**Hand-over after the visit to the diagnostics training labs**

They want a small dry bath for each student bench: a heater that holds closed 1.5 ml microtubes at a set temperature for a set time. Their present shared unit makes groups queue. We expect to sell 10,000 a year.

- **Load:** twelve samples and a control at once. Tubes are 10.8 mm across under a 13 mm rim, 41 mm long when shut, tapering over the last 18 mm. Some have screw caps and stand 45 mm long. They want to change to other tube sizes later without buying a new unit.
- **Heat:** 37 to 95 °C, within 1 K. From a 20 °C room to 95 °C in 20 minutes, fully loaded.
- **Supply:** our stock adapter, 12 V DC, 5 A, with a 5.5 x 2.1 mm plug, centre positive.
- **Bench space:** at most 130 mm wide, 190 mm deep and 110 mm high. Under 0.8 kg without the adapter, as units are handed out and collected each day.
- **Use:** gloved hands, read from a chair. Students must see the tubes during a run, with the bath covered.
- **Mess:** condensation every run, a burst tube now and then, and wiping with 70% ethanol. None of it may reach the electrics.
- **Safety:** IEC 61010-1 and 61010-2-010. If the control fails with the heat on, heating must stop and stay off until the unit is serviced.
- **Cost:** 45 euros at the works, without the adapter.

We have our own assembly and test floor, a machine shop with lathes, mills and saws, and a sheet-metal corner. Regular suppliers do castings, plastics, rubber, springs, extrusions, cut foils, circuit boards, plating and painting.

# The design

Positions are from the middle of the tube block, with z up from the bench.

**What the heat, the adapter and the bench allow**

1. *Fifteen places.* Thirteen are needed. Three rows of five give two spare and keep the block 71 x 47 mm.

2. *A 50 W heater.* The heated metal comes to about 0.32 kg. Through 75 K it takes 0.32 x 900 x 75 = 21.6 kJ, and fifteen full tubes take 15 x 1.5 x 4.18 x 75 = 7 kJ. At 50 W that is 9.6 minutes before losses. At 25 W it would be 19 minutes, and losses would break the 20-minute limit. The heater draws 50 / 12 = 4.2 A of the adapter's 5 A.

3. *Controls in front of the bath.* Beside it, a 106 mm bath bay and a 70 mm display make 176 mm, against the 130 allowed. On an upright face in front they would fit, but a seated student, with eyes about as high above the bench as away from it, would see the display 45 degrees off square. A panel in front, sloped at 35 degrees from the bench, is within about 10 degrees of square and has room.

**Getting heat into tubes that must be exchangeable**

4. *A loose block on a fixed heated tub.* Cartridge heaters in the block would respond faster, but every later tube size would then carry its own heater and leads. Here the block is plain metal.

5. *Block: aluminium 6061-T6, 38 mm high.* Copper would weigh 87 cm³ x 8.9 = 0.77 kg and nearly fill the 0.8 kg limit alone; aluminium weighs 0.23 kg. The wells are 11.2 mm across, 0.2 mm clear of the tube on each side, then follow its cone within about 0.1 mm. They are 35.4 mm deep, so a shut tube stands 6 mm proud for gloved fingers.

6. *Pitch 13.5 by 15.6 mm.* Along a row, the 13 mm rims pass with 0.5 mm between them. The wider row pitch makes room for two screw counterbores between wells. At 13.5 mm both ways, the chamfers of well and counterbore would meet.

7. *Two M3 screws pull the block down.* At 0.4 N m each gives about 0.4 / (0.2 x 0.003) = 670 N, which closes the joint that the heat crosses. An M4 thread takes a lifter for a hot block.

8. *Chamber: a closed tub in die-cast aluminium A380.* With the block straight on the heater, a burst tube would run onto the heater and its leads. No hole goes through the tub inside its rim: block screws and sensor enter blind threads in bosses under the 4 mm floor. Casting, with only the seat and rim milled, suits the cost aim better than milling 10,000 tubs from plate.

9. *Heater mat pressed, not only glued.* A 2 mm aluminium plate squeezes a 3 mm silicone foam pad to 2.1 mm behind the mat. A lifted patch of foil would overheat.

10. *A separate cut-out.* A one-shot bimetal switch, screwed into a lug of the chamber, is in series with the heater. It opens at 120 °C and stays open, whatever the controller does.

**Keeping 100 °C metal away from cheap plastic**

11. *Only the collar is heat-proof.* The deck's edge may approach 90 °C, close to what PC-ABS stands, so the housing is flame-retardant polycarbonate, which keeps its shape to about 120 °C. Against the bath it too could soften, as the cut-out lets the metal reach 120 °C. Moulding the whole housing in glass-filled PBT would work but cost more, so a PBT-GF30 collar surrounds the block and carries the chamber. Its four screws into the housing are at x ±48.5, 9 mm outside the chamber's side.

12. *The chamber clamps on metal.* Its four screws run into headed brass inserts, and the columns bear on the heads. The plastic does not creep under the screw load, and the gasket's gap stays at 1.6 mm for a 2 mm ring.

13. *Aramid felt* lies 8 mm thick under the plate and, as a ring 8 mm high and 5.7 mm wide, round the chamber; at the columns and the cut-out the ring is 4 mm wide. Air enters 22 slots in the base and leaves by nine at the rear.

**Where the water goes**

14. *A lift-off cover in clear polycarbonate.* A hinged lid would tip its condensate onto the housing and add a hinge to the cost. This one stands in a gutter at z 63, and its leaning walls drain there. The deck inside rises to 70.5 and the collar to 74.5, so water must climb to reach the bath. Ten ribs centre the cover; forks on its rim find four of them. Acrylic would be too close to its softening point.

15. *Seals.* Silicone sealant of the alkoxy kind, which doesn't craze polycarbonate, closes the deck on a ledge of the collar, the gasket closes the collar to the chamber, and adhesive tape seals the window. A 2 mm dam under the knob leads drips round the shaft hole. The key gaps stay open, above sealed switches and a lacquered board, so a spill can reach the electrics; a silicone skin clamped round both keys must close them before release, though it stiffens the press. Still to be worked out are a border to clamp it on, as the keys' flanges fill their seat, and a thickness that lets the 2.5 N switches push the keys back.

**Making 10,000 a year**

- Housing, base, collar, cover, knob and keys: injection moulded. They need draft, even walls and cored bosses. The housing's rear openings need one slide; its sloping board pilots are drilled. The deck's hot-surface mark is pad-printed in two-component ink, and the cover's inside is sprayed with an anti-fog coat.
- Block: sawn from extruded bar, milled and drilled with all holes from one set-up, then anodised and laser-marked.
- Chamber: die-cast, tumbled, milled on seat and rim, drilled, tapped, coated with PTFE except on the seat and the face that the heater sticks to.
- Clamp plate: stamped from 5052-H32.
- Gasket, foam, felt and window: cut with steel-rule dies. Window tape: laser cut.
- Board: etched, populated, lacquered.
- Bought: heater, thermistor, cut-out, display, encoder, tactile switches, rocker switch, jack, inserts, screws, feet, sealant.

**Order of assembly**

1. Set the inserts in the collar. Add felt jacket, gasket and chamber, then sensor and cut-out.
2. Stick on the heater, lay on the padded plate, tighten the four screws crosswise, and stick on the felt pad.
3. Solder display, encoder and switches to the board.
4. Drop the keys into the upturned housing and screw the board over them. Fit the jack.
5. Lay sealant on the collar's ledge and screw the bath under the deck.
6. Snap in the power switch and connect the leads.
7. Screw on the base. Fit feet, taped window and knob.
8. Screw in the block, calibrate, put on the cover.

**Check against the brief**

- Thirteen tubes: met, 15.
- Tubes 45 mm long under the cover: met, 4 mm below the roof and over 2 mm from the sloping front wall.
- Other tube sizes: provided for, as the block changes with a hexagon key and the lifter; only the 1.5 ml block is designed so far.
- 37 to 95 °C within 1 K: to be tested.
- 95 °C in 20 minutes: 9.6 minutes before losses, under 15 expected; to be tested.
- Adapter: met, a total of about 52 W from 60 W; the jack bought must be rated for 5 A. It takes the 5.5 x 2.1 mm plug, and its centre pin must be wired as the positive.
- Size: met, 115 x 169 x 97 mm against 130 x 190 x 110, including the rocker switch but not the adapter's plug, which stands out behind. Plug and cable bend have 24 mm behind the jack before they pass 190 mm; the stock plug must be measured, and an angled one chosen if it is longer.
- Mass: met by estimate, about 0.64 kg against 0.8 kg.
- Gloves, reading from a chair, tubes in view: to be tested with users. The 33 mm knob, the sloped panel and the clear cover serve them. Bare polycarbonate may fog, so the cover has a cured anti-fog coat inside; whether it lasts under daily wiping with ethanol is to be tested too.
- Condensation, spills and ethanol: missed while the key gaps are open; the rest to be tested.
- Heating stops and stays off after a control fault: provided by the cut-out; to be tested.
- IEC 61010: to be tested, with the heat at the deck's edge. Block, collar and deck need a hot-surface mark: the symbol IEC 60417-5041 stands 10 mm high on the deck in front of the collar, for both, and 5 mm high on the block between wells.
- 45 euros: not costed; parts and assembly must be priced before release. The hingeless cover, the cast chamber and glass-filled PBT in the collar alone serve it; polycarbonate in the housing, the anti-fog coat and the marks add cost.

The model still has open key gaps and lacks the silicone skin.

**Trade-offs I accept**

- The tub has no drain. After a spill the block must be unscrewed and the bay wiped.
- The cover's flat roof can drip on the tube caps.
- The bath cools only by itself.
- Bleach attacks the aluminium, and strong solvents craze the cover and the housing.

design.py (build123d, millimetres) builds the pieces and their assembly, and ends with product, the parts list, where each made piece names the folder of its shop programs. Its other words: bodies: what moves as one, the first standing still; joins: how the copies of a body hold; joints: a tree, each at 0 in the pose drawn; after: joints that move first; holds_by: the pair that keeps a setting, or hand, or load; loose: taken away before the rest moves; stops: copies that meet at the end of a range; followers: pushed along until they touch; springs: their two ends; cables: drawn only; order: each copy with the way it comes from, and how far; show: about six seconds of the product at work; comes_out: pulls right out; tube: a soft hose that may be pinched shut; prop: only held or worked on; in_place: wound, tied or threaded where it sits; yearly: how many are made in a year; spec: the ratings, loads, sizes and flows of such a product. Part 1 of 2:

FILE: design.py
from functools import cache
from math import cos, radians, sin, tan

from build123d import *


DRAFT, PLAY = 1, 0.2
UP = (Align.CENTER, Align.CENTER, Align.MIN)
DOWN = (Align.CENTER, Align.CENTER, Align.MAX)
FLIP = Rot(180, 0, 0)

# Outlines with a bowed front: width, front y, rear y, radius of the bow, front and rear corner radii
SKIRT = (115, -110, 42.5, 200, 9, 11)
GUTTER = (105.6, -48.5, 35, 330, 5, 10)
DECK = (96, -43.7, 31.8, 240, 5, 8)
RIM = (104.8, -48.1, 34.6, 330, 5, 9.6)
KNEE = (101.2, -45.8, 33.4, 330, 5, 9)
ROOF = (79, -24, 27.5, 500, 5, 7)

# Housing; x = y = 0 is the middle of the block
WALL, EDGE_R, TAPER, DECK_LEAN, SLOPE, CROWN_R = 2.2, 1.2, 2, 18, 35, 600
SKIRT_Z, GUTTER_Z, TOP_Z, DECK_Z = 8, 63, 65, 70.5
PAD_W, PAD_Y, PAD_Z = 70, 54, 46
PANEL = Plane((0, -91.5, 38.5), x_dir=(1, 0, 0), z_dir=(0, -sin(radians(SLOPE)), cos(radians(SLOPE))))
BEVEL = Plane((0, 35.5, TOP_Z), x_dir=(1, 0, 0), z_dir=(0, sin(radians(40)), cos(radians(40))))
BACK = Plane((0, PAD_Y, SKIRT_Z), x_dir=(-1, 0, 0), z_dir=(0, cos(radians(TAPER)), sin(radians(TAPER))))
RIB_T, RIB_Z, RIB_X, RIB_YS = 1.8, 67.7, 34.6, (-28.5, 16)
JACK_AT, ROCKER_AT, ROCKER, ROCKER_TILT = (-12.5, 12), (8.5, 12), (19, 12.7), 11
ROCKER_HOLE = (20, 13.2)  # 19.8 x 13 at its inner edge, as a 21 x 15 rocker switch asks of a wall of 2 to 3
BOSS_D, PILOT_D, CLEAR_D = 6, 2.4, 3.4  # for 2.9 tapping screws
BASE_SCREWS = [(s * x, y, z) for x, y, z in ((49, -94, 17), (26.5, 46, 32)) for s in (-1, 1)]  # foot of each boss

# Base
BASE_Z, FLOOR_T, LIP_H, FOOT_D, FOOT_H, SEAT_T = 4, 2, 2.5, 8, 3, 2
FEET = [(x, y) for x in (-47, 47) for y in (26, -6, -38)] + [(-28, -96), (0, -99), (28, -96)]

# Cover
KNEE_Z, ROOF_Z, COVER_WALL, RIM_WALL = 68, 97, 2.2, 1.4
GRIP_L, GRIP_ZS = 40, (77.5, 83.5, 89.5)
FORK_W, FORK_MOUTH, FORK_SLOT = 6.6, 4.4, 2.6

# Block: wells for 1.5 ml microtubes (10.8 under the rim, cone over the last 18, tip R2.3), whose cone they follow within 0.1
BLOCK_L, BLOCK_W, BLOCK_H, BLOCK_EDGE, BLOCK_Z = 71, 47, 38, 0.3, 43
WELL_D, WELL_BORE, WELL_CONE, LEAD_IN = 11.2, 16.4, 11, 0.5
WELL_STEPS = [(5.6, 33.5), (5.1, 34.6), (4.6, 35.4)]  # diameter and depth: past a ball mill's reach, drills step down the cone
WELL_DEPTH, WELL_POINT, TUBE_TIP_R = WELL_STEPS[-1][1], 118, 2.3  # the tube stands in the last drill's point
TUBE_Z = BLOCK_Z + BLOCK_H - WELL_DEPTH + TUBE_TIP_R / sin(radians(WELL_POINT / 2)) - TUBE_TIP_R
PITCH_X, PITCH_Y = 13.5, 15.6
WELLS = [(i * PITCH_X, j * PITCH_Y) for j in (-1, 0, 1) for i in range(-2, 3)]
BLOCK_SCREWS, COUNTERBORE_D = [(-1.5 * PITCH_X, PITCH_Y / 2), (1.5 * PITCH_X, -PITCH_Y / 2)], 6
BLOCK_GRIP, BLOCK_SCREW_L = 6, 12  # two M3 socket screws pull the block on the chamber's floor
LIFTER_AT, LIFTER_DEPTH = (PITCH_X / 2, PITCH_Y / 2), 10  # M4 for the block lifter

# Heated chamber and its insulation
TUB, POCKET, TUB_H, TUB_FLOOR, MOAT = (78.6, 54.6), (72.6, 48.6), 5, 4, 1
COLUMN_X, COLUMN_Y, COLUMN_D = 24, 31, 7
COLUMNS = [(x, y) for x in (-COLUMN_X, COLUMN_X) for y in (-COLUMN_Y, COLUMN_Y)]
SENSOR_AT, CUT_OUT_AT, CUT_OUT_SEAT = (0, 0), (0, -32.5), 18
FLOOR_BOSSES, FLOOR_BOSS_D = [*BLOCK_SCREWS, SENSOR_AT], 7
BOSS_THREAD, BOSS_DRILL, BOSS_SINK = 7, 7.8, 3.6  # blind M3, so that the floor stays tight
HEATER, HEATER_T, HEATER_TAB, FOAM_T, FOAM_GAP, PLATE_T, PLATE_ARM = (70, 46), 1.5, (15, -31), 3, 2.1, 2, 10
HEATER_GAP = HEATER_T + FOAM_GAP
FLOOR_BOSS_H = HEATER_GAP + PLATE_T
GASKET_T, GASKET_GAP, FELT_T, FELT_WEB, JACKET, FELT_PAD = 2, 1.6, 8, 4, (90, 66), (80, 53)
HEAT_Z = BLOCK_Z - TUB_FLOOR
PLATE_Z = HEAT_Z - FLOOR_BOSS_H

# Collar
COLLAR, COLLAR_R, COLLAR_TOP, BLOCK_PLAY = (76.8, 52.6), 1.5, 74.5, 0.4
LEDGE_W, LEDGE_Z, DECK_PLAY, DECK_FLARE = 1.2, DECK_Z - WALL - 0.3, 0.3, 15
INSERT_D, INSERT_L, INSERT_HEAD = 4, 5, (6, 0.8)
FLANGE, FLANGE_T, FLANGE_Z = (105, 70), 2.5, BLOCK_Z + TUB_H + INSERT_HEAD[1]
COLLAR_SCREWS = [(x, y) for x in (-48.5, 48.5) for y in (-27, 27)]  # outside the felt, beside the housing's cool walls

# Panel: x across, y up the slope from the knob, z out of its crown
WINDOW_W, WINDOW_LOW, WINDOW_HIGH, WINDOW_BOW, WINDOW_T, WINDOW_PLAY = 107.4, 18.4, 43.2, 430, 1, 0.2
TAPE_T, TAPE_LAND, APERTURE_W = 0.2, 2.5, 68
DISPLAY, DISPLAY_Y, DISPLAY_PEGS = (70, 22, 10.5), 31.4, [(-32, 7.5), (32, 7.5)]
DIGITS = [(-20.4 + 8.4 * i, y) for i in range(4) for y in (4.9, -4.9)] + [(22.5, -4.9)]
DOTS = [(0.6, 1.2), (-7.8, -3.4), (-7.8, -6.4)]
KNOB_D, KNOB_H, KNOB_Z, KNOB_DOME, DIMPLE_R, DIMPLE_Y = 33, 6, 1.2, 0.8, 11, -8
SHAFT_D, SHAFT_FLAT, SHAFT_H, FLAT_L = 6, 4.5, 20, 10  # 6 mm flatted encoder shaft
HUB_D, HUB_L, CRUSH_R, CRUSH = 9, 6.5, 0.5, 0.1  # four sharp ribs in the hub, which the shaft crushes
HUB_HOLE, DAM_D, DAM_H = 10.2, 13.6, 2  # the dam under the knob leads drips round the hole
KEY, KEY_H, KEY_Z, KEY_WALL, KEY_TRAVEL, KEY_FLOAT, KEYS = (14, 7.8), 5, -3.8, 1.2, 0.3, 0.2, [(34.7, 9.8), (34.7, -3)]
BOARD_W, BOARD_LOW, BOARD_HIGH, BOARD_R, BOARD_T, BOARD_Z, SWITCH_H = 89, -10, 43, 2, 1.6, -14, 8
BOARD_SCREWS = [(s * x, y) for x, y in ((41, 33), (12.5, 1)) for s in (-1, 1)]
BOARD_PILOT_D, BOARD_PILOT_DEPTH = 1.7, 5.5  # drilled, for 2.2 tapping screws
PLUGS = {"power": (20, 16, 3.96), "heater": (3, 16, 5.5), "sensor": (-36, 14, 2.5)}  # pin 1 and pitch

PIVOT_D, ROCKER_STOP_Z, STEM_D, STEM_L = 2, -2, 4.6, 6.4
BLADE, BLADE_EARS, BLADE_TILT, BLADE_WELL, FULCRUM_Z, CONTACT_X = (11, 4.8, 0.4), (1, 7), 15, 8, -8.2, 4.5
SPRING_WIRE, SPRING_D, SPRING_COILS, SPRING_FREE, SPRING_L, SPRING_Z = 0.4, 2.8, 6, 6.8, 5, 1.5
PLUNGER_R, PLUNGER_TRAVEL = 1.5, 0.5
PLUNGER_Z = (FULCRUM_Z * cos(radians(BLADE_TILT)) + BLADE[2] + PLUNGER_R) / cos(radians(ROCKER_TILT + BLADE_TILT))  # centre of its round tip


def edges_at(shape, z):
    return shape.edges().filter_by_position(Axis.Z, z - 0.01, z + 0.01).filter_by(lambda e: e.bounding_box().size.Z < 0.01)


def bowed(width, front, rear, bow, front_r, rear_r, inset=0):
    with BuildSketch() as plan:
        with Locations((0, rear - inset)):
            Rectangle(width - 2 * inset, bow, align=(Align.CENTER, Align.MAX))
        with Locations((0, front + bow)):
            Circle(bow - inset, mode=Mode.INTERSECT)
        fillet(plan.vertices().sort_by(Axis.Y)[-2:], rear_r - inset)
        fillet(plan.vertices().sort_by(Axis.Y)[:2], front_r - inset)
    return plan.sketch


def band(width, low, high, bow):
    """A strip between two arcs that sag toward -y."""
    with BuildSketch() as strip:
        with Locations((0, low + bow)):
            Circle(bow)
        with Locations((0, high + bow)):
            Circle(bow, mode=Mode.SUBTRACT)
        Rectangle(width, bow, mode=Mode.INTERSECT)
    return strip.sketch


def crown(depth):
    """All that lies deeper than this under a panel in the XY plane."""
    return Solid.make_cylinder(CROWN_R - depth, 400, Plane((0, -200, -CROWN_R), x_dir=(1, 0, 0), z_dir=(0, 1, 0)))


def hood(inset=0, top=ROOF_Z, rim_inset=None):
    """The cover as a solid, or the room inside it."""
    rise = (top - KNEE_Z) / (ROOF_Z - KNEE_Z)
    roof = [a + (b - a) * rise for a, b in zip(KNEE, ROOF)]
    lifts = [[(GUTTER_Z, RIM, rim_inset or inset), (KNEE_Z, KNEE, rim_inset or inset)], [(KNEE_Z, KNEE, inset), (top, roof, inset)]]
    with BuildPart() as body:
        for lift in lifts:
            for z, outline, by in lift:
                with BuildSketch(Plane.XY.offset(z)):
                    add(bowed(*outline, by))
            loft(ruled=True)
    return body.part


def rear_pad(inset):
    with BuildPart() as pad:
        with BuildSketch(Plane.XY.offset(SKIRT_Z)), Locations((0, PAD_Y - inset)):
            RectangleRounded(PAD_W - 2 * inset, 30, 4.5 - inset, align=(Align.CENTER, Align.MAX))
        extrude(amount=PAD_Z - inset - SKIRT_Z, taper=TAPER)
        fillet(edges_at(pad, PAD_Z - inset), 0.8)
    return pad.part


@cache
def hull(inset=0):
    """The housing as a solid, or the room inside it."""
    with BuildPart() as body:
        with BuildSketch(Plane.XY.offset(SKIRT_Z)):
            add(bowed(*SKIRT, inset))
        extrude(amount=TOP_Z - inset - SKIRT_Z, taper=TAPER)
        add(PANEL * crown(inset), mode=Mode.INTERSECT)
        split(bisect_by=BEVEL.offset(-inset), keep=Keep.BOTTOM)
        fillet(edges_at(body, TOP_Z - inset).filter_by(lambda e: abs(e.center().X) < 1), 5 - inset)
        roof = body.faces().filter_by(lambda f: f.normal_at().Z > 0.5)
        fillet(roof.edges() & (body.faces() - roof).edges(), EDGE_R)
        with BuildSketch(Plane.XY.offset(GUTTER_Z - inset)):
            add(bowed(*GUTTER, -inset))
        extrude(amount=TOP_Z, mode=Mode.SUBTRACT)
        with BuildSketch(Plane.XY.offset(GUTTER_Z - inset)):
            add(bowed(*DECK, inset * (1 - sin(radians(DECK_LEAN))) / cos(radians(DECK_LEAN))))
        extrude(amount=DECK_Z - GUTTER_Z, taper=DECK_LEAN)
        fillet(edges_at(body, DECK_Z - inset), 0.8)
        add(rear_pad(inset))
    return body.part


def window_recess(margin=WINDOW_PLAY, depth=WINDOW_T + TAPE_T):
    """Its walls are upright, so that it leaves the mould."""
    low, high = (PANEL.from_local_coords(p).Y for p in ((0, WINDOW_LOW - margin, 0), (0, WINDOW_HIGH + margin, -WINDOW_T - TAPE_T)))
    with BuildPart() as recess:
        with BuildSketch():
            add(band(WINDOW_W + 2 * margin, low, high, WINDOW_BOW * cos(radians(SLOPE))))
        extrude(amount=DECK_Z)
        add(PANEL * crown(depth), mode=Mode.SUBTRACT)
    return recess.part


def aperture():
    """The digits show through it; the display stays behind the panel."""
    with BuildSketch() as plan:
        add(band(APERTURE_W, WINDOW_LOW + TAPE_LAND, WINDOW_HIGH - TAPE_LAND, WINDOW_BOW))
        fillet(plan.vertices(), 1)
    return plan.sketch


def deck_opening():
    """It flares downward, to lead the collar in and to hold the sealant."""
    with BuildPart() as opening:
        with BuildSketch(Plane.XY.offset(DECK_Z)):
            RectangleRounded(COLLAR[0] + 2 * DECK_PLAY, COLLAR[1] + 2 * DECK_PLAY, COLLAR_R + DECK_PLAY)
        extrude(amount=LEDGE_Z - DECK_Z, taper=-DECK_FLARE)
    return opening.part


def rear_openings():
    """For the jack, the power switch and warm air"""
    with BuildPart() as openings:
        with BuildSketch(BACK):
            with Locations(JACK_AT):
                Circle(4 + PLAY)
            with Locations(ROCKER_AT):
                Rectangle(*ROCKER_HOLE)
            with Locations((0, 29)), GridLocations(5, 0, 9, 1):
                SlotOverall(10, 2.4, rotation=90)
        extrude(amount=-WALL - PLAY, taper=TAPER + DRAFT)
    return openings.part


def panel_openings():
    with BuildPart() as openings:
        with BuildSketch(PANEL.offset(DAM_H)):
            add(aperture())
            RectangleRounded(HUB_HOLE, HUB_HOLE, 3.3)
            with Locations(*KEYS):
                SlotOverall(KEY[0] + 2 * PLAY, KEY[1] + 2 * PLAY)
        extrude(amount=KEY_Z - DAM_H)
    return openings.part


@cache
def housing_shell():
    """Without the panel's openings."""
    bosses = BASE_SCREWS + [(x, y, FLANGE_Z + FLANGE_T) for x, y in COLLAR_SCREWS]
    with BuildPart() as backing:  # it keeps the wall's thickness behind the window's ends
        add(window_recess(1.5, WALL + WINDOW_T))
        Box(DISPLAY[0] + 3, 400, 400, mode=Mode.SUBTRACT)
    with BuildPart() as inside:  # board seats, key seat and bosses tied to the walls
        for x, y in BOARD_SCREWS:
            with BuildSketch(Plane(PANEL.from_local_coords((x, y, BOARD_Z)) - (0, 1.6, 5))):
                SlotOverall(7.8, 4.4, rotation=90)
            extrude(amount=26, taper=-DRAFT / 2)
        split(bisect_by=PANEL.offset(BOARD_Z))
        with BuildSketch(PANEL.offset(KEY_Z)), Locations((KEYS[0][0], (KEYS[0][1] + KEYS[1][1]) / 2)):
            RectangleRounded(KEY[0] + 2.4, KEYS[0][1] - KEYS[1][1] + KEY[1] + 2.4, 4)
        extrude(amount=2, taper=-SLOPE - 5)
        for x, y, z in bosses:
            with BuildSketch(Plane((x, y, z))):
                Circle(BOSS_D / 2)
                Rectangle(9, 1.3, align=(Align.MIN if x > 0 else Align.MAX, Align.CENTER))
            extrude(amount=20, taper=-DRAFT / 2)
        with Locations(*bosses):
            Cone(PILOT_D / 2, PILOT_D / 2 - 0.18, 20, align=UP, mode=Mode.SUBTRACT)
        add(backing.part)
        add(hull(WALL / 2), mode=Mode.INTERSECT)
    with BuildPart() as ribs:  # they centre the cover
        with BuildSketch(Plane.XY.offset(GUTTER_Z)):
            with GridLocations(RIB_X, 0, 3, 1):
                Rectangle(RIB_T, 120)
            with Locations(*[(0, y) for y in RIB_YS]):
                Rectangle(120, RIB_T)
        extrude(amount=RIB_Z - GUTTER_Z, taper=DRAFT)
        add(hood(RIM_WALL + PLAY), mode=Mode.INTERSECT)
    with BuildPart() as shell:
        add([hull(), ribs.part])
        with BuildSketch(PANEL.offset(DAM_H)):
            Circle(DAM_D / 2)
        extrude(amount=-DAM_H - 0.5, taper=-SLOPE - 5)
        add([hull(WALL), rear_openings()], mode=Mode.SUBTRACT)
        add(inside.part)
        add([window_recess(), deck_opening()], mode=Mode.SUBTRACT)
    return shell.part


def make_housing():
    with BuildPart() as housing:
        add(housing_shell())
        add(panel_openings(), mode=Mode.SUBTRACT)
        with Locations(PANEL.offset(BOARD_Z)), Locations(*BOARD_SCREWS):
            Cylinder(BOARD_PILOT_D / 2, BOARD_PILOT_DEPTH, align=UP, mode=Mode.SUBTRACT)
    return housing.part


def make_base():
    with BuildPart() as base:
        with BuildSketch(Plane.XY.offset(SKIRT_Z)):
            add(bowed(*SKIRT, 0.4))
        extrude(amount=BASE_Z - SKIRT_Z, taper=TAPER)
        fillet(base.edges().group_by(Axis.Z)[0], 2.5)
        with BuildSketch(Plane.XY.offset(SKIRT_Z)):  # lip inside the housing
            add(bowed(*SKIRT, WALL + PLAY))
            with Locations((0, PAD_Y - WALL - PLAY)):
                RectangleRounded(PAD_W - 2 * (WALL + PLAY), 30, 2.1, align=(Align.CENTER, Align.MAX))
        extrude(amount=LIP_H, taper=TAPER)
        with BuildSketch(Plane.XY.offset(SKIRT_Z + LIP_H)):
            add(bowed(*SKIRT, WALL + 1.5))
        extrude(amount=BASE_Z + FLOOR_T - SKIRT_Z - LIP_H, taper=TAPER, mode=Mode.SUBTRACT)
        fillet(edges_at(base, BASE_Z + FLOOR_T), 1)
        with Locations(*[(x, y, BASE_Z) for x, y in FEET]):
            Cone(FOOT_D / 2 + 0.3, FOOT_D / 2 + 0.6, BASE_Z - FOOT_H, align=DOWN)
        for x, y, z in BASE_SCREWS:  # screw wells
            foot = BASE_Z + FLOOR_T if y < 0 else SKIRT_Z
            with Locations((x, y, z)):
                Cone(5, 4.6, z - foot, align=DOWN)
                Cylinder(CLEAR_D / 2, SEAT_T, align=DOWN, mode=Mode.SUBTRACT)
            with Locations((x, y, z - SEAT_T)):
                Cone(3.5, 3.1, z - BASE_Z - SEAT_T, align=DOWN, mode=Mode.SUBTRACT)
        with BuildSketch(Plane.XY.offset(BASE_Z)):  # air inlets
            with Locations((0, -68), (0, -20)), GridLocations(6, 0, 11, 1):
                SlotOverall(22, 2.5, rotation=90)
        extrude(amount=FLOOR_T, mode=Mode.SUBTRACT)
    return base.part


def make_cover():
    rise = KNEE_Z - GUTTER_Z
    with BuildPart() as forks:  # each straddles a rib of the housing, and its flared mouth finds the rib
        with BuildSketch(Plane.XZ), Locations((-RIB_X, GUTTER_Z), (RIB_X, GUTTER_Z)):
            for mouth, top, mode in ((FORK_W, FORK_W + 0.2, Mode.ADD), (FORK_MOUTH, FORK_SLOT, Mode.SUBTRACT)):
                Polygon((-mouth / 2, 0), (mouth / 2, 0), (top / 2, rise), (-top / 2, rise), align=None, mode=mode)
        extrude(amount=60, both=True)
        add(hood(COVER_WALL), mode=Mode.SUBTRACT)
    with BuildPart() as room:
        add(hood(COVER_WALL, ROOF_Z - 2, RIM_WALL))
        fillet(room.edges().group_by(Axis.Z)[-1], 1)
        add(forks.part, mode=Mode.SUBTRACT)
    with BuildPart() as cover:
        add(hood())
        fillet(cover.edges().group_by(Axis.Z)[-1], 2.5)
        with BuildSketch(Plane.XZ) as grips:  # steep underneath, so that they leave the mould
            for z in GRIP_ZS:
                x = (KNEE[0] + (ROOF[0] - KNEE[0]) * (z - KNEE_Z) / (ROOF_Z - KNEE_Z)) / 2
                with Locations((x, z)):
                    Polygon((-1.5, 1.8), (-0.2, -2.2), (0.84, -2.2), (0.76, 1.3), align=None)
            fillet(grips.vertices().filter_by(lambda v: any(abs(v.Y - z - 1.3) < 0.01 for z in GRIP_ZS)), 1.2)
            mirror(about=Plane.YZ)
        extrude(amount=GRIP_L / 2, both=True)
        add(room.part, mode=Mode.SUBTRACT)
    return cover.part


def make_block():
    r, neck = WELL_D / 2, WELL_STEPS[0][0] / 2
    cone_end = -WELL_BORE - (r - neck) / tan(radians(WELL_CONE))
    with BuildPart() as well:
        with BuildSketch(Plane.XZ):
            Polygon((0, cone_end), (neck, cone_end), (r, -WELL_BORE), (r, -LEAD_IN), (r + LEAD_IN, 0), (0, 0), align=None)
            for d, depth in WELL_STEPS:
                Polygon((0, -depth), (d / 2, d / 2 / tan(radians(WELL_POINT / 2)) - depth), (d / 2, 0), (0, 0), align=None)
        revolve(axis=Axis.Z)
    with BuildPart() as block:
        Box(BLOCK_L, BLOCK_W, BLOCK_H, align=UP)
        chamfer(block.edges(), BLOCK_EDGE)
        with Locations(*BLOCK_SCREWS), Locations(FLIP):
            CounterSinkHole(CLEAR_D / 2, CLEAR_D / 2 + BLOCK_EDGE, BLOCK_H, 90)
        with Locations(Plane.XY.offset(BLOCK_H)):
            with Locations(*WELLS):
                add(well.part, mode=Mode.SUBTRACT)
            with Locations(*BLOCK_SCREWS):
                CounterSinkHole(COUNTERBORE_D / 2, COUNTERBORE_D / 2 + LEAD_IN, BLOCK_H - BLOCK_GRIP, 90)
            with Locations(LIFTER_AT):
                CounterSinkHole(2, 2 + LEAD_IN, LIFTER_DEPTH, 90)
                Hole(1.65, LIFTER_DEPTH + 3)
    return block.part


def collar_bore():
    """It widens downward to the chamber's pocket, so that the bay has no ledge."""
    with BuildPart() as bore:
        with BuildSketch(Plane.XY.offset(COLLAR_TOP - FLANGE_Z)):
            RectangleRounded(BLOCK_L + 2 * BLOCK_PLAY, BLOCK_W + 2 * BLOCK_PLAY, 0.8)
        extrude(amount=FLANGE_Z - COLLAR_TOP, taper=-DRAFT)
        with BuildSketch():  # a rebate holds the gasket, with room to bulge
            RectangleRounded(TUB[0] + 1, TUB[1] + 1, 5)
        extrude(amount=GASKET_GAP - INSERT_HEAD[1], taper=5)
    return bore.part


def make_collar():
    with BuildPart() as collar:
        for z, by in ((COLLAR_TOP, 0), (LEDGE_Z, LEDGE_W)):  # the ledge lies under the deck's edge and carries the sealant
            with BuildSketch(Plane.XY.offset(z - FLANGE_Z)):
                RectangleRounded(COLLAR[0] + 2 * by, COLLAR[1] + 2 * by, COLLAR_R + by)
            extrude(amount=FLANGE_Z - z, taper=-DRAFT)
        with BuildSketch():
            RectangleRounded(*FLANGE, 6)
        extrude(amount=FLANGE_T)
        fillet(collar.faces().filter_by(Plane.XY).sort_by(Axis.Z)[1].inner_wires()[0].edges(), 0.8)
        with Locations(*COLUMNS):
            Cone(INSERT_D, INSERT_D - 0.15, INSERT_L + 1, align=UP)
            Hole(INSERT_D / 2)
        add(collar_bore(), mode=Mode.SUBTRACT)
        chamfer(collar.edges().group_by(Axis.Z)[-1], LEAD_IN)
        with Locations(*COLLAR_SCREWS):
            Hole(CLEAR_D / 2)
    return collar.part


def make_gasket():
    """30 Shore A, squeezed by a fifth between chamber and collar"""
    with BuildPart() as gasket:
        with BuildSketch():
            RectangleRounded(*TUB, 4.5)
            RectangleRounded(*POCKET, 1.5, mode=Mode.SUBTRACT)
        extrude(amount=GASKET_T)
    return gasket.part


def tub_outline(size=TUB, margin=0):
    """With four columns, and the lug on which the cut-out lies with its whole face."""
    with BuildSketch() as plan:
        RectangleRounded(*size, 4.5 + margin)
        with GridLocations(2 * COLUMN_X, 0, 2, 1):
            SlotOverall(2 * (COLUMN_Y + margin) + COLUMN_D, COLUMN_D + 2 * margin, rotation=90)
        with Locations(CUT_OUT_AT):
            Circle(CUT_OUT_SEAT / 2 + margin)
        fillet([v for v in plan.vertices() if abs(abs(v.Y) - size[1] / 2) < 0.01 and abs(v.X) < COLUMN_X + COLUMN_D + 1], 1)
    return plan.sketch


def chamber_casting(stock=0):
    """With stock on the faces that are milled; z = 0 is the floor that the block stands on."""
    with BuildPart() as tub:
        with BuildSketch(Plane.XY.offset(TUB_H + stock)):
            add(tub_outline())
        extrude(amount=-TUB_H - stock - TUB_FLOOR, taper=1.5)
        with BuildSketch(Plane.XY.offset(TUB_H + stock)):
            RectangleRounded(*POCKET, 1.5)
        extrude(amount=-TUB_H - stock - MOAT, taper=3, mode=Mode.SUBTRACT)
        with BuildSketch(Plane.XY.offset(-MOAT)):  # the moat round this seat keeps grit and the block's edges off it
            RectangleRounded(BLOCK_L - 4, BLOCK_W - 4, 6)
        extrude(amount=MOAT + stock, taper=5)
        fillet(edges_at(tub, -MOAT), 0.8)
        for places, d, height in ((COLUMNS, COLUMN_D - 0.8, HEATER_GAP), (FLOOR_BOSSES, FLOOR_BOSS_D, FLOOR_BOSS_H)):
            with BuildSketch(Plane.XY.offset(-TUB_FLOOR)), Locations(*places):
                Circle(d / 2)
            extrude(amount=-height, taper=2)
    return tub.part


def make_chamber():
    with BuildPart() as tub:
        add(chamber_casting())
        with Locations(*COLUMNS):
            Hole(CLEAR_D / 2)
        with Locations(CUT_OUT_AT):  # M4
            Hole(2)
        with Locations(*BLOCK_SCREWS, Pos(*SENSOR_AT, -TUB_FLOOR - FLOOR_BOSS_H) * FLIP):
            CounterSinkHole(1.5, BOSS_SINK / 2, BOSS_THREAD, 90)
            Hole(1.25, BOSS_DRILL)
    return tub.part


def heater_outline():
    with BuildSketch() as plan:
        RectangleRounded(*HEATER, 2)
        with Locations(*FLOOR_BOSSES):
            Circle(FLOOR_BOSS_D / 2 + 1, mode=Mode.SUBTRACT)
    return plan.sketch


def make_foam_pad():
    """Squeezed by 30%, it presses the whole heater on the chamber's floor"""
    with BuildPart() as pad:
        extrude(heater_outline(), amount=FOAM_T)
    return pad.part


def make_clamp_plate():
    """It bears on the chamber's columns and squeezes the foam pad"""
    with BuildPart() as plate:
        with BuildSketch() as plan:
            with GridLocations(2 * COLUMN_X, 0, 2, 1):
                SlotOverall(2 * COLUMN_Y + PLATE_ARM, PLATE_ARM, rotation=90)
            Rectangle(*HEATER, mode=Mode.SUBTRACT)
            add(heater_outline())
            fillet([v for v in plan.vertices() if abs(abs(v.Y) - HEATER[1] / 2) < 0.01 and abs(v.X) < 30], 1.5)
            with Locations(*COLUMNS):
                Circle(CLEAR_D / 2, mode=Mode.SUBTRACT)
        extrude(amount=PLATE_T)
    return plate.part


def make_jacket():
    """Aramid felt round the chamber"""
    with BuildPart() as jacket:
        with BuildSketch():
            add(tub_outline(JACKET, FELT_WEB))
            add(tub_outline(), mode=Mode.SUBTRACT)
        extrude(amount=FELT_T)
    return jacket.part


def make_insulation_pad():
    """Aramid felt under the clamp plate, round the sensor and the cut-out"""
    with BuildPart() as pad:
        with BuildSketch() as plan:
            RectangleRounded(*FELT_PAD, 4)
            with Locations(CUT_OUT_AT):
                Circle(CUT_OUT_SEAT / 2 + FELT_WEB)
                fillet([v for v in plan.vertices() if abs(v.Y + FELT_PAD[1] / 2) < 0.01 and abs(v.X) < 30], 1)
                Circle(7.6, mode=Mode.SUBTRACT)
            with Locations(SENSOR_AT):
                Circle(4, mode=Mode.SUBTRACT)
        extrude(amount=FELT_T)
    return pad.part


def window_outline(opening=False):
    with BuildSketch() as plan:
        add(band(WINDOW_W, WINDOW_LOW, WINDOW_HIGH, WINDOW_BOW))
        if opening:
            add(aperture(), mode=Mode.SUBTRACT)
    return plan.sketch


def on_crown(outline, depth, thickness):
    with BuildPart() as film:
        extrude(outline, amount=5, both=True)
        add(crown(depth), mode=Mode.INTERSECT)
        add(crown(depth + thickness), mode=Mode.SUBTRACT)
    return film.part


def make_window():
    return on_crown(window_outline(), 0, WINDOW_T)


def make_window_tape():
    """Double-sided: it holds the window, seals the aperture and stops stray light"""
    return on_crown(window_outline(opening=True), WINDOW_T, TAPE_T)


def flatted(d):
    with BuildSketch() as section:
        Circle(d / 2)
        with Locations((0, SHAFT_FLAT - SHAFT_D + d)):
            Rectangle(d, d, mode=Mode.SUBTRACT)
    return section.sketch


def make_knob():
    r, ceiling = KNOB_D / 2, BOARD_Z + SHAFT_H - KNOB_Z
    edge, hub = (r - 0.4, KNOB_H), ceiling - HUB_L
    with BuildPart() as knob:
        with BuildSketch(Plane.XZ):
            with BuildLine():
                Polyline(edge, (r, 0), (r - 1.8, 0), (r - 2.1, ceiling - 0.5), (HUB_D / 2, ceiling), (HUB_D / 2 - 0.15, hub), (0, hub), (0, KNOB_H + KNOB_DOME))
                RadiusArc((0, KNOB_H + KNOB_DOME), edge, (edge[0] ** 2 + KNOB_DOME ** 2) / (2 * KNOB_DOME))
            make_face()
        revolve(axis=Axis.Z)
        fillet([edges_at(knob, z)[0] for z in (KNOB_H, ceiling - 0.5, ceiling)], 0.8)
        with BuildSketch(Plane.XY.offset(hub)):
            add(flatted(SHAFT_D + 0.3))
        extrude(amount=HUB_L, taper=DRAFT / 2, mode=Mode.SUBTRACT)
        with BuildSketch(Plane.XY.offset(ceiling)):  # crush ribs; the shaft is in the bore before it meets them
            with PolarLocations(SHAFT_D / 2 - CRUSH + CRUSH_R, 3, start_angle=180, angular_range=270):
                RegularPolygon(CRUSH_R, 4)
            with Locations((0, SHAFT_FLAT - SHAFT_D / 2 - CRUSH + CRUSH_R)):
                RegularPolygon(CRUSH_R, 4)
        ribs = extrude(amount=1 - HUB_L, mode=Mode.PRIVATE)
        add(ribs.chamfer(2 * CRUSH, None, ribs.edges().group_by(Axis.Z)[0]))
        with Locations((0, DIMPLE_Y, KNOB_H + KNOB_DOME + DIMPLE_R - 1.1)):
            Sphere(DIMPLE_R, mode=Mode.SUBTRACT)
    return knob.part


def make_key():
    """It lies on its switch; the flange stays clear of the housing's seat at z = 0, so that no tolerance holds the switch down."""
    with BuildPart() as key:
        with BuildSketch(Plane.XY.offset(-KEY_FLOAT)):
            SlotOverall(*KEY)
        extrude(amount=KEY_H + KEY_FLOAT, taper=DRAFT)
        fillet(key.edges().group_by(Axis.Z)[-1], 1)
        with BuildSketch(Plane.XY.offset(-KEY_FLOAT)):
            SlotOverall(KEY[0] + 2 * KEY_WALL, KEY[1] + 2 * KEY_WALL)
        extrude(amount=-KEY_WALL)
        with BuildSketch(Plane.XY.offset(-KEY_FLOAT - KEY_WALL)):
            SlotOverall(KEY[0] - 2 * KEY_WALL, KEY[1] - 2 * KEY_WALL)
        extrude(amount=KEY_H + KEY_FLOAT - 0.3, taper=DRAFT, mode=Mode.SUBTRACT)
        with Locations((0, 0, BOARD_Z + SWITCH_H - KEY_Z)):
            Cone(1, 1.15, KEY_H + 1, align=UP)
    return key.part


def make_board():
    with BuildPart() as board:
        with BuildSketch():
            with Locations((0, BOARD_LOW)):
                RectangleRounded(BOARD_W, BOARD_HIGH - BOARD_LOW, BOARD_R, align=(Align.CENTER, Align.MIN))
            with Locations(*BOARD_SCREWS):
                Circle(1.35, mode=Mode.SUBTRACT)
            with Locations((0, DISPLAY_Y)), Locations(*DISPLAY_PEGS):
                Circle(1.05, mode=Mode.SUBTRACT)
            with GridLocations(11.2, 0, 2, 1):  # for the encoder's lugs
                SlotOverall(2.8, 1.5, rotation=90, mode=Mode.SUBTRACT)
        extrude(amount=BOARD_T)
    return board.part


# Bought parts

def make_segments():
    with BuildPart() as segments:
        with Locations((0, 0, DISPLAY[2] - 1)):
            Box(DISPLAY[0] - 1, DISPLAY[1] - 1, 1, align=DOWN)
        with BuildSketch(Plane.XY.offset(DISPLAY[2])):
            with Locations(*DIGITS):
                with GridLocations(0, 3.8, 1, 3):
                    Rectangle(3.4, 0.7)
                with GridLocations(4.6, 3.8, 2, 2):
                    Rectangle(0.7, 3)
            with Locations(*DOTS):
                Rectangle(0.8, 0.8)
        extrude(amount=-1)
    return segments.part


def make_display():
    with BuildPart() as display:
        Box(*DISPLAY, align=UP)
        with Locations(*DISPLAY_PEGS):
            Cylinder(1, BOARD_T, align=DOWN)
        add(make_segments(), mode=Mode.SUBTRACT)
    return display.part


def make_encoder():
    with BuildPart() as encoder:
        Box(12, 11.7, 4.5, align=UP)
        Cylinder(3.5, 9.5, align=UP)
        with Locations((0, 0, 9.5)):
            Hole(SHAFT_D / 2 + 0.03, 7)
    return encoder.part


def make_encoder_shaft():
    with BuildPart() as shaft:
        with Locations((0, 0, SHAFT_H)):
            Cylinder(SHAFT_D / 2, SHAFT_H - 2.5, align=DOWN)
        with Locations((0, SHAFT_FLAT, SHAFT_H)):
            Box(SHAFT_D, SHAFT_D, FLAT_L, align=DOWN, mode=Mode.SUBTRACT)
    return shaft.part


def make_tact_switch():
    with BuildPart() as switch:
        Box(6, 6, 3.5, align=UP)
        with Locations((0, 0, 3.5)):
            Hole(1.8, 2 + KEY_TRAVEL)
    return switch.part


def make_tact_plunger():
    with BuildPart() as plunger:
        with Locations((0, 0, SWITCH_H)):
            Cylinder(1.75, SWITCH_H - 1.5, align=DOWN)
    return plunger.part


def make_rocker_switch():
    with BuildPart() as switch:
        Box(21, 15, 2, align=UP)
        Box(*ROCKER, 11, align=DOWN)
        with BuildSketch(Plane.XZ):  # snap wings, whose ramps grip walls to 3.2
            Polygon((0, -1.4), (0, -9), (9.5, -9), (10.4, -3.2), (9.5, -1.4), align=None)
            mirror(about=Plane.YZ)
        extrude(amount=2.5, both=True)
        with Locations((0, 0, -11)), GridLocations(7, 0, 2, 1):
            Box(0.8, 4.8, 6, align=DOWN)
        with Locations((0, 0, ROCKER_STOP_Z)):  # the rocker lands on the ledges beside the blade's well
            Box(16.6, 10.2, 6, align=UP, mode=Mode.SUBTRACT)
            Box(BLADE[0] + 1, BLADE[1] + 2 * PLAY, BLADE_WELL, align=DOWN, mode=Mode.SUBTRACT)
            Box(BLADE_EARS[0] + 2 * PLAY, BLADE_EARS[1] + 2 * PLAY, BLADE_WELL, align=DOWN, mode=Mode.SUBTRACT)
        with BuildSketch(Plane.XZ), Locations((0, FULCRUM_Z)):  # rest, live fulcrum and fixed contact are one with the case
            Polygon((0, 0), (-1, -2), (1, -2), align=None)
            with Locations(*[Rot(0, 0, -s * BLADE_TILT) * Pos(s * CONTACT_X, 0) for s in (-1, 1)]):
                Rectangle(1.6, 1.2, align=(Align.CENTER, Align.MAX))
        extrude(amount=4, both=True)
        Cylinder(PIVOT_D / 2 + 0.03, ROCKER[1], rotation=(90, 0, 0), mode=Mode.SUBTRACT)
    return switch.part


def make_rocker():
    half, tilt = 7.6, radians(ROCKER_TILT)
    keel, heel = (ROCKER_STOP_Z / cos(tilt) + x * tan(tilt) for x in (PIVOT_D, half))
    with BuildPart() as rocker:
        with BuildSketch(Plane.XZ):
            Polygon((0, keel), (PIVOT_D, keel), (half, heel), (half, 3.8), (0, 2.8), align=None)
            mirror(about=Plane.YZ)
        extrude(amount=5, both=True)
        Cylinder(PIVOT_D / 2, ROCKER[1] - 2 * PLAY, rotation=(90, 0, 0))
        Cylinder(STEM_D / 2, STEM_L, align=DOWN)
        with Locations((0, 0, SPRING_Z)):
            Cylinder(PLUNGER_R + 0.05, SPRING_Z + STEM_L, align=DOWN, mode=Mode.SUBTRACT)
    return rocker.part


def make_rocker_spring():
    with BuildPart() as spring:
        Cylinder(SPRING_D / 2, SPRING_L, align=UP)
        Hole(SPRING_D / 2 - SPRING_WIRE)
    return spring.part


def make_rocker_plunger():
    """Greased; it slides in the rocker's stem, and the spring presses it on the blade."""
    with BuildPart() as plunger:
        Cylinder(PLUNGER_R, SPRING_Z - SPRING_L - PLUNGER_Z, align=UP)
        Sphere(PLUNGER_R)
    return plunger.part


def make_contact_blade():
    """A seesaw, located by its ears: the plunger climbs it and tips it from the rest onto the contact."""
    with BuildPart() as blade:
        Box(*BLADE, align=UP)
        Box(*BLADE_EARS, BLADE[2], align=UP)
    return blade.part


def make_jack():
    with BuildPart() as jack:
        Cylinder(5, 2, align=UP)
        Cylinder(4, 8, align=DOWN)
        Cylinder(3.25, 13, align=DOWN)
        with Locations((0, 0, 2)):
            Hole(2.8, 11)
        with Locations((0, 0, -9)):
            Cylinder(1, 8, align=UP)
    return jack.part


def make_heater():
    with BuildPart() as heater:
        with BuildSketch():
            add(heater_outline())
            with Locations(HEATER_TAB):  # cold tab for the leads
                Rectangle(8, 10, align=(Align.CENTER, Align.MIN))
        extrude(amount=HEATER_T)
    return heater.part


def make_sensor():
    with BuildPart() as sensor:
        Cylinder(1.5, 6, align=UP)
        with BuildSketch():
            RegularPolygon(3, 6, major_radius=False)
        extrude(amount=-6)
    return sensor.part


def make_cut_out():
    with BuildPart() as cut_out:
        Cylinder(2, 6, align=UP)
        with BuildSketch():
            RegularPolygon(8, 6, major_radius=False)
        extrude(amount=-4)
        Cylinder(7.4, 11, align=DOWN)
        with Locations((0, 0, -11)), GridLocations(10, 0, 2, 1):
            Box(0.8, 4.8, 6, align=DOWN)
    return cut_out.part


def make_insert():
    """The chamber's column bears on its head, so that the screw clamps metal only."""
    with BuildPart() as insert:
        Cylinder(INSERT_D / 2, INSERT_L, align=UP)
        Cylinder(INSERT_HEAD[0] / 2, INSERT_HEAD[1], align=DOWN)
        Hole(1.5)
    return insert.part


def make_sealant():
    """A bead laid on the collar's ledge, as the deck spreads it"""
    with BuildPart() as sealant:
        add(deck_opening())
        with BuildSketch(Plane.XY.offset(COLLAR_TOP)):
            RectangleRounded(*COLLAR, COLLAR_R)
        extrude(amount=LEDGE_Z - COLLAR_TOP, taper=-DRAFT, mode=Mode.SUBTRACT)
    return sealant.part


def make_screw(d, length, head_d, head_h):
    with BuildPart() as screw:
        Cylinder(head_d / 2, head_h, align=UP)
        fillet(screw.edges().sort_by(Axis.Z)[-1], head_h / 2)
        Cylinder(d / 2, length, align=DOWN)
    return screw.part


def make_nut():
    with BuildPart() as nut:
        with BuildSketch():
            RegularPolygon(6.5, 6, major_radius=False, rotation=30)
            Circle(4, mode=Mode.SUBTRACT)
        extrude(amount=4)
    return nut.part


def make_foot():
    with BuildPart() as foot:
        Cone(FOOT_D / 2 - 0.8, FOOT_D / 2, FOOT_H, align=DOWN)
    return foot.part


def make_tube():
    with BuildPart() as tube:
        with BuildSketch(Plane.XZ) as section:
            Polygon((0, 0), (1.9, 0), (5.4, 18), (5.4, 38.8), (6.5, 38.8), (6.5, 41), (0, 41), (0, 40), (4.5, 40), (4.5, 18), (1.2, 1), (0, 1), align=None)
            fillet(section.vertices().group_by(Axis.Y)[0].sort_by(Axis.X)[-1], TUBE_TIP_R)
        revolve(axis=Axis.Z)
    return tube.part

ON_BOARD = PANEL.location * Pos(0, 0, BOARD_Z)
UNDER_BOARD = ON_BOARD * Pos(0, 0, -BOARD_T)
AT_JACK, AT_ROCKER = BACK.location * Pos(*JACK_AT), BACK.location * Pos(*ROCKER_AT)
IN_ROCKER, AT_FULCRUM = AT_ROCKER * Rot(0, ROCKER_TILT, 0), AT_ROCKER * Pos(0, 0, FULCRUM_Z)

if __name__ == "__main__":
    key, switch, plunger, insert, foot = make_key(), make_tact_switch(), make_tact_plunger(), make_insert(), make_foot()
    case_screw, board_screw = make_screw(2.9, 9.5, 5.5, 2.4), make_screw(2.2, 6.5, 4.2, 1.8)
    chamber_screw, block_screw = make_screw(3, 20, 5.6, 2.4), make_screw(3, BLOCK_SCREW_L, 5.5, 3)
    assembly = Compound(children=[
        Location() * make_housing(),  # Housing-1
        Location() * make_base(),  # Base-1
        Location() * make_cover(),  # Cover-1
        Pos(0, 0, BLOCK_Z) * make_block(),  # Block-1
        Pos(*WELLS[-3], TUBE_Z) * make_tube(),  # Microtube-1
        Pos(0, 0, FLANGE_Z) * make_collar(),  # Collar-1
        *[Pos(x, y, FLANGE_Z) * insert for x, y in COLUMNS],  # Insert
        Location() * make_sealant(),  # Sealant-1
        Pos(0, 0, BLOCK_Z + TUB_H - (GASKET_T - GASKET_GAP) / 2) * make_gasket(),  # Gasket-1
        Pos(0, 0, BLOCK_Z) * make_chamber(),  # Chamber-1
        Pos(0, 0, FLANGE_Z - FELT_T) * make_jacket(),  # Insulation jacket-1
        Pos(0, 0, HEAT_Z - HEATER_T) * make_heater(),  # Heater-1
        Pos(0, 0, HEAT_Z - HEATER_T - (FOAM_T + FOAM_GAP) / 2) * make_foam_pad(),  # Silicone foam pad-1
        Pos(0, 0, PLATE_Z) * make_clamp_plate(),  # Clamp plate-1
        Pos(0, 0, PLATE_Z - FELT_T) * make_insulation_pad(),  # Insulation pad-1
        Pos(*SENSOR_AT, PLATE_Z) * make_sensor(),  # Sensor-1
        Pos(*CUT_OUT_AT, HEAT_Z) * make_cut_out(),  # Thermal cut-out-1
        PANEL.location * make_window(),  # Window-1
        PANEL.location * make_window_tape(),  # Window tape-1
        PANEL.location * Pos(0, 0, KNOB_Z) * make_knob(),  # Knob-1
        *[PANEL.location * Pos(x, y, KEY_Z) * key for x, y in KEYS],  # Key
        UNDER_BOARD * make_board(),  # Control board-1
        ON_BOARD * Pos(0, DISPLAY_Y) * make_display(),  # Display-1
        ON_BOARD * Pos(0, DISPLAY_Y) * make_segments(),  # LED segments-1
        ON_BOARD * make_encoder(),  # Encoder-1
        ON_BOARD * make_encoder_shaft(),  # Encoder shaft-1
        *[ON_BOARD * Pos(x, y) * switch for x, y in KEYS],  # Tact switch
        *[ON_BOARD * Pos(x, y) * plunger for x, y in KEYS],  # Tact plunger
        AT_JACK * make_jack(),  # DC jack-1
        AT_JACK * Pos(0, 0, -WALL) * FLIP * make_nut(),  # Jack nut-1
        AT_ROCKER * make_rocker_switch(),  # Power switch-1
        IN_ROCKER * make_rocker(),  # Rocker-1
        IN_ROCKER * Pos(0, 0, SPRING_Z - SPRING_L) * make_rocker_spring(),  # Rocker spring-1
        IN_ROCKER * Pos(0, 0, PLUNGER_Z) * make_rocker_plunger(),  # Rocker plunger-1
        AT_FULCRUM * Rot(0, -BLADE_TILT, 0) * make_contact_blade(),  # Contact blade-1
        *[Pos(x, y, BLOCK_Z + BLOCK_GRIP) * block_screw for x, y in BLOCK_SCREWS],  # Block screw
        *[Pos(x, y, PLATE_Z) * FLIP * chamber_screw for x, y in COLUMNS],  # Chamber screw
        *[Pos(x, y, FLANGE_Z) * FLIP * case_screw for x, y in COLLAR_SCREWS],  # Collar screw
        *[Pos(x, y, z - SEAT_T) * FLIP * case_screw for x, y, z in BASE_SCREWS],  # Base screw
        *[UNDER_BOARD * Pos(x, y) * FLIP * board_screw for x, y in BOARD_SCREWS],  # Board screw
        *[Pos(x, y, FOOT_H) * foot for x, y in FEET],  # Foot
    ])


def copies(name, count):
    return [f"{name}-{n + 1}" for n in range(count)]


def at(place, x=0, y=0, z=0):
    return list((place * Pos(x, y, z)).position)


def wire(colour, d, *points):
    return {"d": d, "finish": f"{colour} silicone", "through": [["frame", list(p), list(way)] for p, way in points]}


def pin(plug, n):
    x, y, pitch = PLUGS[plug]
    return at(UNDER_BOARD, x - (n - 1) * pitch, y), OUT


def put(names, way, travel=70):
    return {"put": [names] if isinstance(names, str) else names, "from": list(way), "travel": travel}


def act(name, joint, start, end, grip, place, by, curve):
    return {"act": name, "joint": joint, "from": start, "to": end, "grip": grip, "at": place, "hold": "Housing-1", "by": by, "curve": curve, "source": "worked"}


COVER_GRIP = [43.1, 0, GRIP_ZS[-1] - 0.5]
DOME = [[0, 0.3], [0.15, 2.5], [0.25, 1.3], [KEY_TRAVEL, 3]]
TUBE_RIM = [WELLS[-3][0] + 6.5, WELLS[-3][1], TUBE_Z + 40]
OUT, INWARD, REAR = list(PANEL.z_dir), list(-PANEL.z_dir), list(BACK.z_dir)
ABOVE, BELOW, FRONT = [0, 0, 1], [0, 0, -1], list(-BACK.z_dir)
LEDS = "LED display module, nine blue digits, two-wire driver, 5 V 0.4 W"
ENCODER = "EC11 rotary encoder, 20 detents, flatted shaft of 6, 20 high"
TACT = "sealed tactile switch 6 x 6 x 8, IP67, 2.5 N"
SCREW_OUT = 360 * (BLOCK_SCREW_L - BLOCK_GRIP) / 0.5
KEY_NAMES = ("program key", "run key")
POWER = f"snap-in rocker switch 21 x 15, 10 A, operating force 4 N (inside: wire {SPRING_WIRE}, {SPRING_COILS} active coils, free length {SPRING_FREE}, 3.1 N/mm)"
CLICK = ["Rocker plunger-1", "Contact blade-1"]
product = {
    "name": "Mini digital dry bath incubator",
    "yearly": 10000,
    "pieces": {
        "Housing": {"folder": "housing", "material": "PC V0", "finish": "white plastic"},  # hot-surface mark, 10 high, printed on the deck in front of the collar
        "Base": {"folder": "base", "material": "ABS V0", "finish": "black plastic"},
        "Cover": {"folder": "cover", "material": "PC", "finish": "clear"},  # anti-fog coat inside
        "Block": {"folder": "block", "material": "aluminium 6061-T6", "finish": "anodised aluminium"},  # hot-surface mark, 5 high, lasered between wells
        "Collar": {"folder": "collar", "material": "PBT-GF30 V0", "finish": "white plastic"},
        "Gasket": {"folder": "gasket", "material": "silicone", "finish": "grey silicone"},
        "Chamber": {"folder": "chamber", "material": "aluminium A380", "finish": "#a4a6a8 paint"},  # the coat is PTFE
        "Insulation jacket": {"folder": "insulation_jacket", "material": "felt", "finish": "grey felt"},  # aramid felt
        "Silicone foam pad": {"folder": "foam_pad", "material": "foam", "finish": "#b04a30 foam"},  # closed-cell silicone sponge for 200 C
        "Clamp plate": {"folder": "clamp_plate", "material": "aluminium 5052-H32", "finish": "aluminium"},
        "Insulation pad": {"folder": "insulation_pad", "material": "felt", "finish": "grey felt"},  # aramid felt
        "Window": {"folder": "window", "material": "PC", "finish": "#08080c tinted clear"},
        "Window tape": {"folder": "window_tape", "material": "PET", "finish": "#050505 plastic"},
        "Knob": {"folder": "knob", "material": "ABS", "finish": "#3450c4 plastic"},
        "Key": {"folder": "key", "material": "ABS", "finish": "white plastic"},
        "Control board": {"folder": "control_board", "material": "FR4", "finish": "green plastic"},
        # The 12 V 5 A adapter, a 2.5 hexagon key and the M4 block lifter come loose with it
        "Microtube": {"bought": "microtube 1.5 ml", "material": "PP", "finish": "clear", "grams": 1, "prop": True},
        "Heater": {"bought": "self-adhesive etched-foil silicone heater mat 12 V 50 W", "material": "silicone", "finish": "#c8502a silicone", "grams": 8},
        "Sensor": {"bought": "NTC thermistor probe 10k, M3 stud", "material": "brass", "finish": "brass", "grams": 2,
                   "threads": [{"male": True, "d": 3, "pitch": 0.5, "from": [0, 0, 0], "to": [0, 0, 6]}]},
        "Thermal cut-out": {"bought": "one-shot bimetal thermal cut-out KSD301, opens at 120 C and stays open, 10 A, M4 stud on a hexagon of 16", "finish": "aluminium", "grams": 6,
                            "threads": [{"male": True, "d": 4, "pitch": 0.7, "from": [0, 0, 0], "to": [0, 0, 6]}]},
        "Insert": {"bought": "headed heat-set insert M3 x 5, knurled", "material": "brass", "finish": "brass", "grams": 0.4,
                   "threads": [{"male": False, "d": 3, "pitch": 0.5, "from": [0, 0, -INSERT_HEAD[1]], "to": [0, 0, INSERT_L]}]},
        "Sealant": {"bought": "alkoxy-cure RTV silicone sealant, 200 C", "material": "silicone", "finish": "white silicone", "grams": 0.4},
        "Display": {"bought": LEDS, "finish": "#050505 plastic", "grams": 12},
        "LED segments": {"bought": LEDS, "finish": "#4a68ff plastic", "grams": 2},  # one module with the display
        "Encoder": {"bought": ENCODER, "finish": "zinc steel", "grams": 4},
        "Encoder shaft": {"bought": ENCODER, "finish": "aluminium", "grams": 1},
        "Tact switch": {"bought": TACT, "finish": "black plastic", "grams": 0.3},
        "Tact plunger": {"bought": TACT, "finish": "black plastic", "grams": 0.05},
        "Power switch": {"bought": POWER, "material": "PA6", "finish": "black plastic", "grams": 3},
        "Rocker": {"bought": POWER, "material": "PA6", "finish": "black plastic", "grams": 1},
        "Rocker spring": {"bought": POWER, "material": "spring steel", "finish": "steel", "grams": 0.06},
        "Rocker plunger": {"bought": POWER, "material": "PA6", "finish": "white plastic", "grams": 0.03},
        "Contact blade": {"bought": POWER, "material": "brass", "finish": "silver", "grams": 0.2},
        "DC jack": {"bought": "JACK 5.5x2.1"},
        "Jack nut": {"bought": "ISO4035 M8x1"},
        "Block screw": {"bought": "ISO4762 M3x12", "material": "stainless steel 304", "finish": "stainless steel"},
        "Chamber screw": {"bought": "ISO7045 M3x20"},
        "Collar screw": {"bought": "TAPPING 2.9x9.5"},
        "Base screw": {"bought": "TAPPING 2.9x9.5"},
        "Board screw": {"bought": "TAPPING 2.2x6.5"},
        "Foot": {"bought": "FOOT 8x3"},
    },
    "bodies": {"frame": [], "cover": ["Cover-1"], "block": ["Block-1"], "tube": ["Microtube-1"], "knob": ["Knob-1", "Encoder shaft-1"], "rocker": ["Rocker-1", "Rocker spring-1"],
               "screw 1": ["Block screw-1"], "screw 2": ["Block screw-2"], "program key": ["Key-1"], "run key": ["Key-2"],
               "plunger 1": ["Tact plunger-1"], "plunger 2": ["Tact plunger-2"], "rocker plunger": ["Rocker plunger-1"], "blade": ["Contact blade-1"]},
    "joins": [["Window tape-1", "Housing-1", "glue"], ["Window-1", "Window tape-1", "glue"],
              ["Collar-1", "Housing-1", "glue"],  # by the sealant
              # Heater, foam, felt and feet are self-adhesive
              ["Heater-1", "Chamber-1", "glue"], ["Silicone foam pad-1", "Clamp plate-1", "glue"],
              ["Insulation jacket-1", "Collar-1", "glue"], ["Insulation pad-1", "Clamp plate-1", "glue"],
              *[[name, "Base-1", "glue"] for name in copies("Foot", len(FEET))],
              ["Knob-1", "Encoder shaft-1", "press"], ["Power switch-1", "Housing-1", "snap"],
              *[[name, "Collar-1", "press"] for name in copies("Insert", 4)],
              *[[name, "Control board-1", "solder"] for name in ("Display-1", "Encoder-1", *copies("Tact switch", 2))]],
    "joints": [
        {"name": "cover", "type": "slide", "on": "frame", "moves": "cover", "at": [0, 0, ROOF_Z], "axis": ABOVE, "range": [0, 70], "loose": True},
        *[{"name": f"screw {n}", "type": "screw", "on": "frame", "moves": f"screw {n}", "at": [x, y, BLOCK_Z], "axis": ABOVE, "pitch": 0.5,
           "range": [0, SCREW_OUT], "comes_out": True, "after": {"cover": 70}} for n, (x, y) in enumerate(BLOCK_SCREWS, 1)],
        {"name": "block", "type": "slide", "on": "frame", "moves": "block", "at": [0, 0, BLOCK_Z], "axis": ABOVE, "range": [0, 35], "loose": True,
         "after": {"cover": 70, "screw 1": SCREW_OUT, "screw 2": SCREW_OUT}},
        {"name": "tube", "type": "slide", "on": "block", "moves": "tube", "at": [*WELLS[-3], BLOCK_Z + BLOCK_H], "axis": ABOVE, "range": [0, 35], "loose": True, "after": {"cover": 70}},
        {"name": "knob", "type": "hinge", "on": "frame", "moves": "knob", "at": at(ON_BOARD), "axis": INWARD, "holds_by": ["Encoder-1", "Encoder shaft-1"]},
        *[{"name": name, "type": "slide", "on": "frame", "moves": name, "at": at(ON_BOARD, x, y), "axis": INWARD, "range": [0, KEY_TRAVEL]}
          for name, (x, y) in zip((*KEY_NAMES, "plunger 1", "plunger 2"), KEYS * 2)],
        {"name": "rocker", "type": "hinge", "on": "frame", "moves": "rocker", "at": at(AT_ROCKER), "axis": list(-BACK.y_dir), "range": [0, 2 * ROCKER_TILT], "holds_by": CLICK},
        {"name": "rocker plunger", "type": "slide", "on": "rocker", "moves": "rocker plunger", "at": at(IN_ROCKER, z=PLUNGER_Z), "axis": list(IN_ROCKER.z_axis.direction), "range": [0, PLUNGER_TRAVEL]},
        {"name": "blade", "type": "hinge", "on": "frame", "moves": "blade", "at": at(AT_FULCRUM), "axis": list(BACK.y_dir), "range": [0, 2 * BLADE_TILT]},
    ],
    "stops": [{"joint": joint, "at": end, "between": [copy, "Power switch-1"]}
              for joint, copy, tilt in (("rocker", "Rocker-1", ROCKER_TILT), ("blade", "Contact blade-1", BLADE_TILT)) for end in (0, 2 * tilt)],
    "followers": [*[{"joint": f"plunger {n}", "between": [f"Tact plunger-{n}", f"Key-{n}"], "toward": -1} for n in (1, 2)],  # the switch's dome pushes it
                  {"joint": "rocker plunger", "between": CLICK, "toward": -1}, {"joint": "blade", "between": CLICK[::-1], "toward": 1}],  # past the fulcrum, the sprung plunger tips the blade
    "springs": [{"copy": "Rocker spring-1", "from": ["rocker", at(IN_ROCKER, z=SPRING_Z)], "to": ["rocker plunger", at(IN_ROCKER, z=SPRING_Z - SPRING_L)]}],
    # Jack and switch feed the board, the board feeds cut-out and heater in series and reads the sensor; plugs and terminals are not drawn
    "cables": [
        wire("red", 1.8, (at(AT_JACK, 2, 0, -13), FRONT), ((4, 27, 16), (-1, 0, 0)), (at(AT_ROCKER, -3.5, 0, -17), REAR)),
        wire("red", 1.8, (at(AT_ROCKER, 3.5, 0, -17), FRONT), ((-8, 10, 12), FRONT), ((19, -42, 12), FRONT), pin("power", 1)),
        wire("black", 1.8, (at(AT_JACK, -2, 0, -13), FRONT), ((16, 10, 9), FRONT), ((16, -42, 9), FRONT), pin("power", 2)),
        wire("red", 1.8, ((-5, CUT_OUT_AT[1], HEAT_Z - 17), BELOW), ((0, -45, 11), FRONT), pin("heater", 1)),
        wire("white", 1.8, ((5, CUT_OUT_AT[1], HEAT_Z - 17), BELOW), ((13, -41, 17), (1, -1, 0)), ((19, -47, 29), ABOVE), ((HEATER_TAB[0] + 2, HEATER_TAB[1], HEAT_Z - 0.7), REAR)),
        wire("white", 1.8, ((HEATER_TAB[0] - 2, HEATER_TAB[1], HEAT_Z - 0.7), FRONT), ((9, -50, 29), BELOW), ((2, -51, 16), (-1, 0, 0)), pin("heater", 2)),
        *[wire("blue", 1, ((n - 1.5, 0, PLATE_Z - 6), BELOW), ((-14, -10 + 2 * n, 18), (-1, -1, 0)), ((-34 - 2 * n, -48, 16), FRONT), pin("sensor", n)) for n in (1, 2)],
    ],
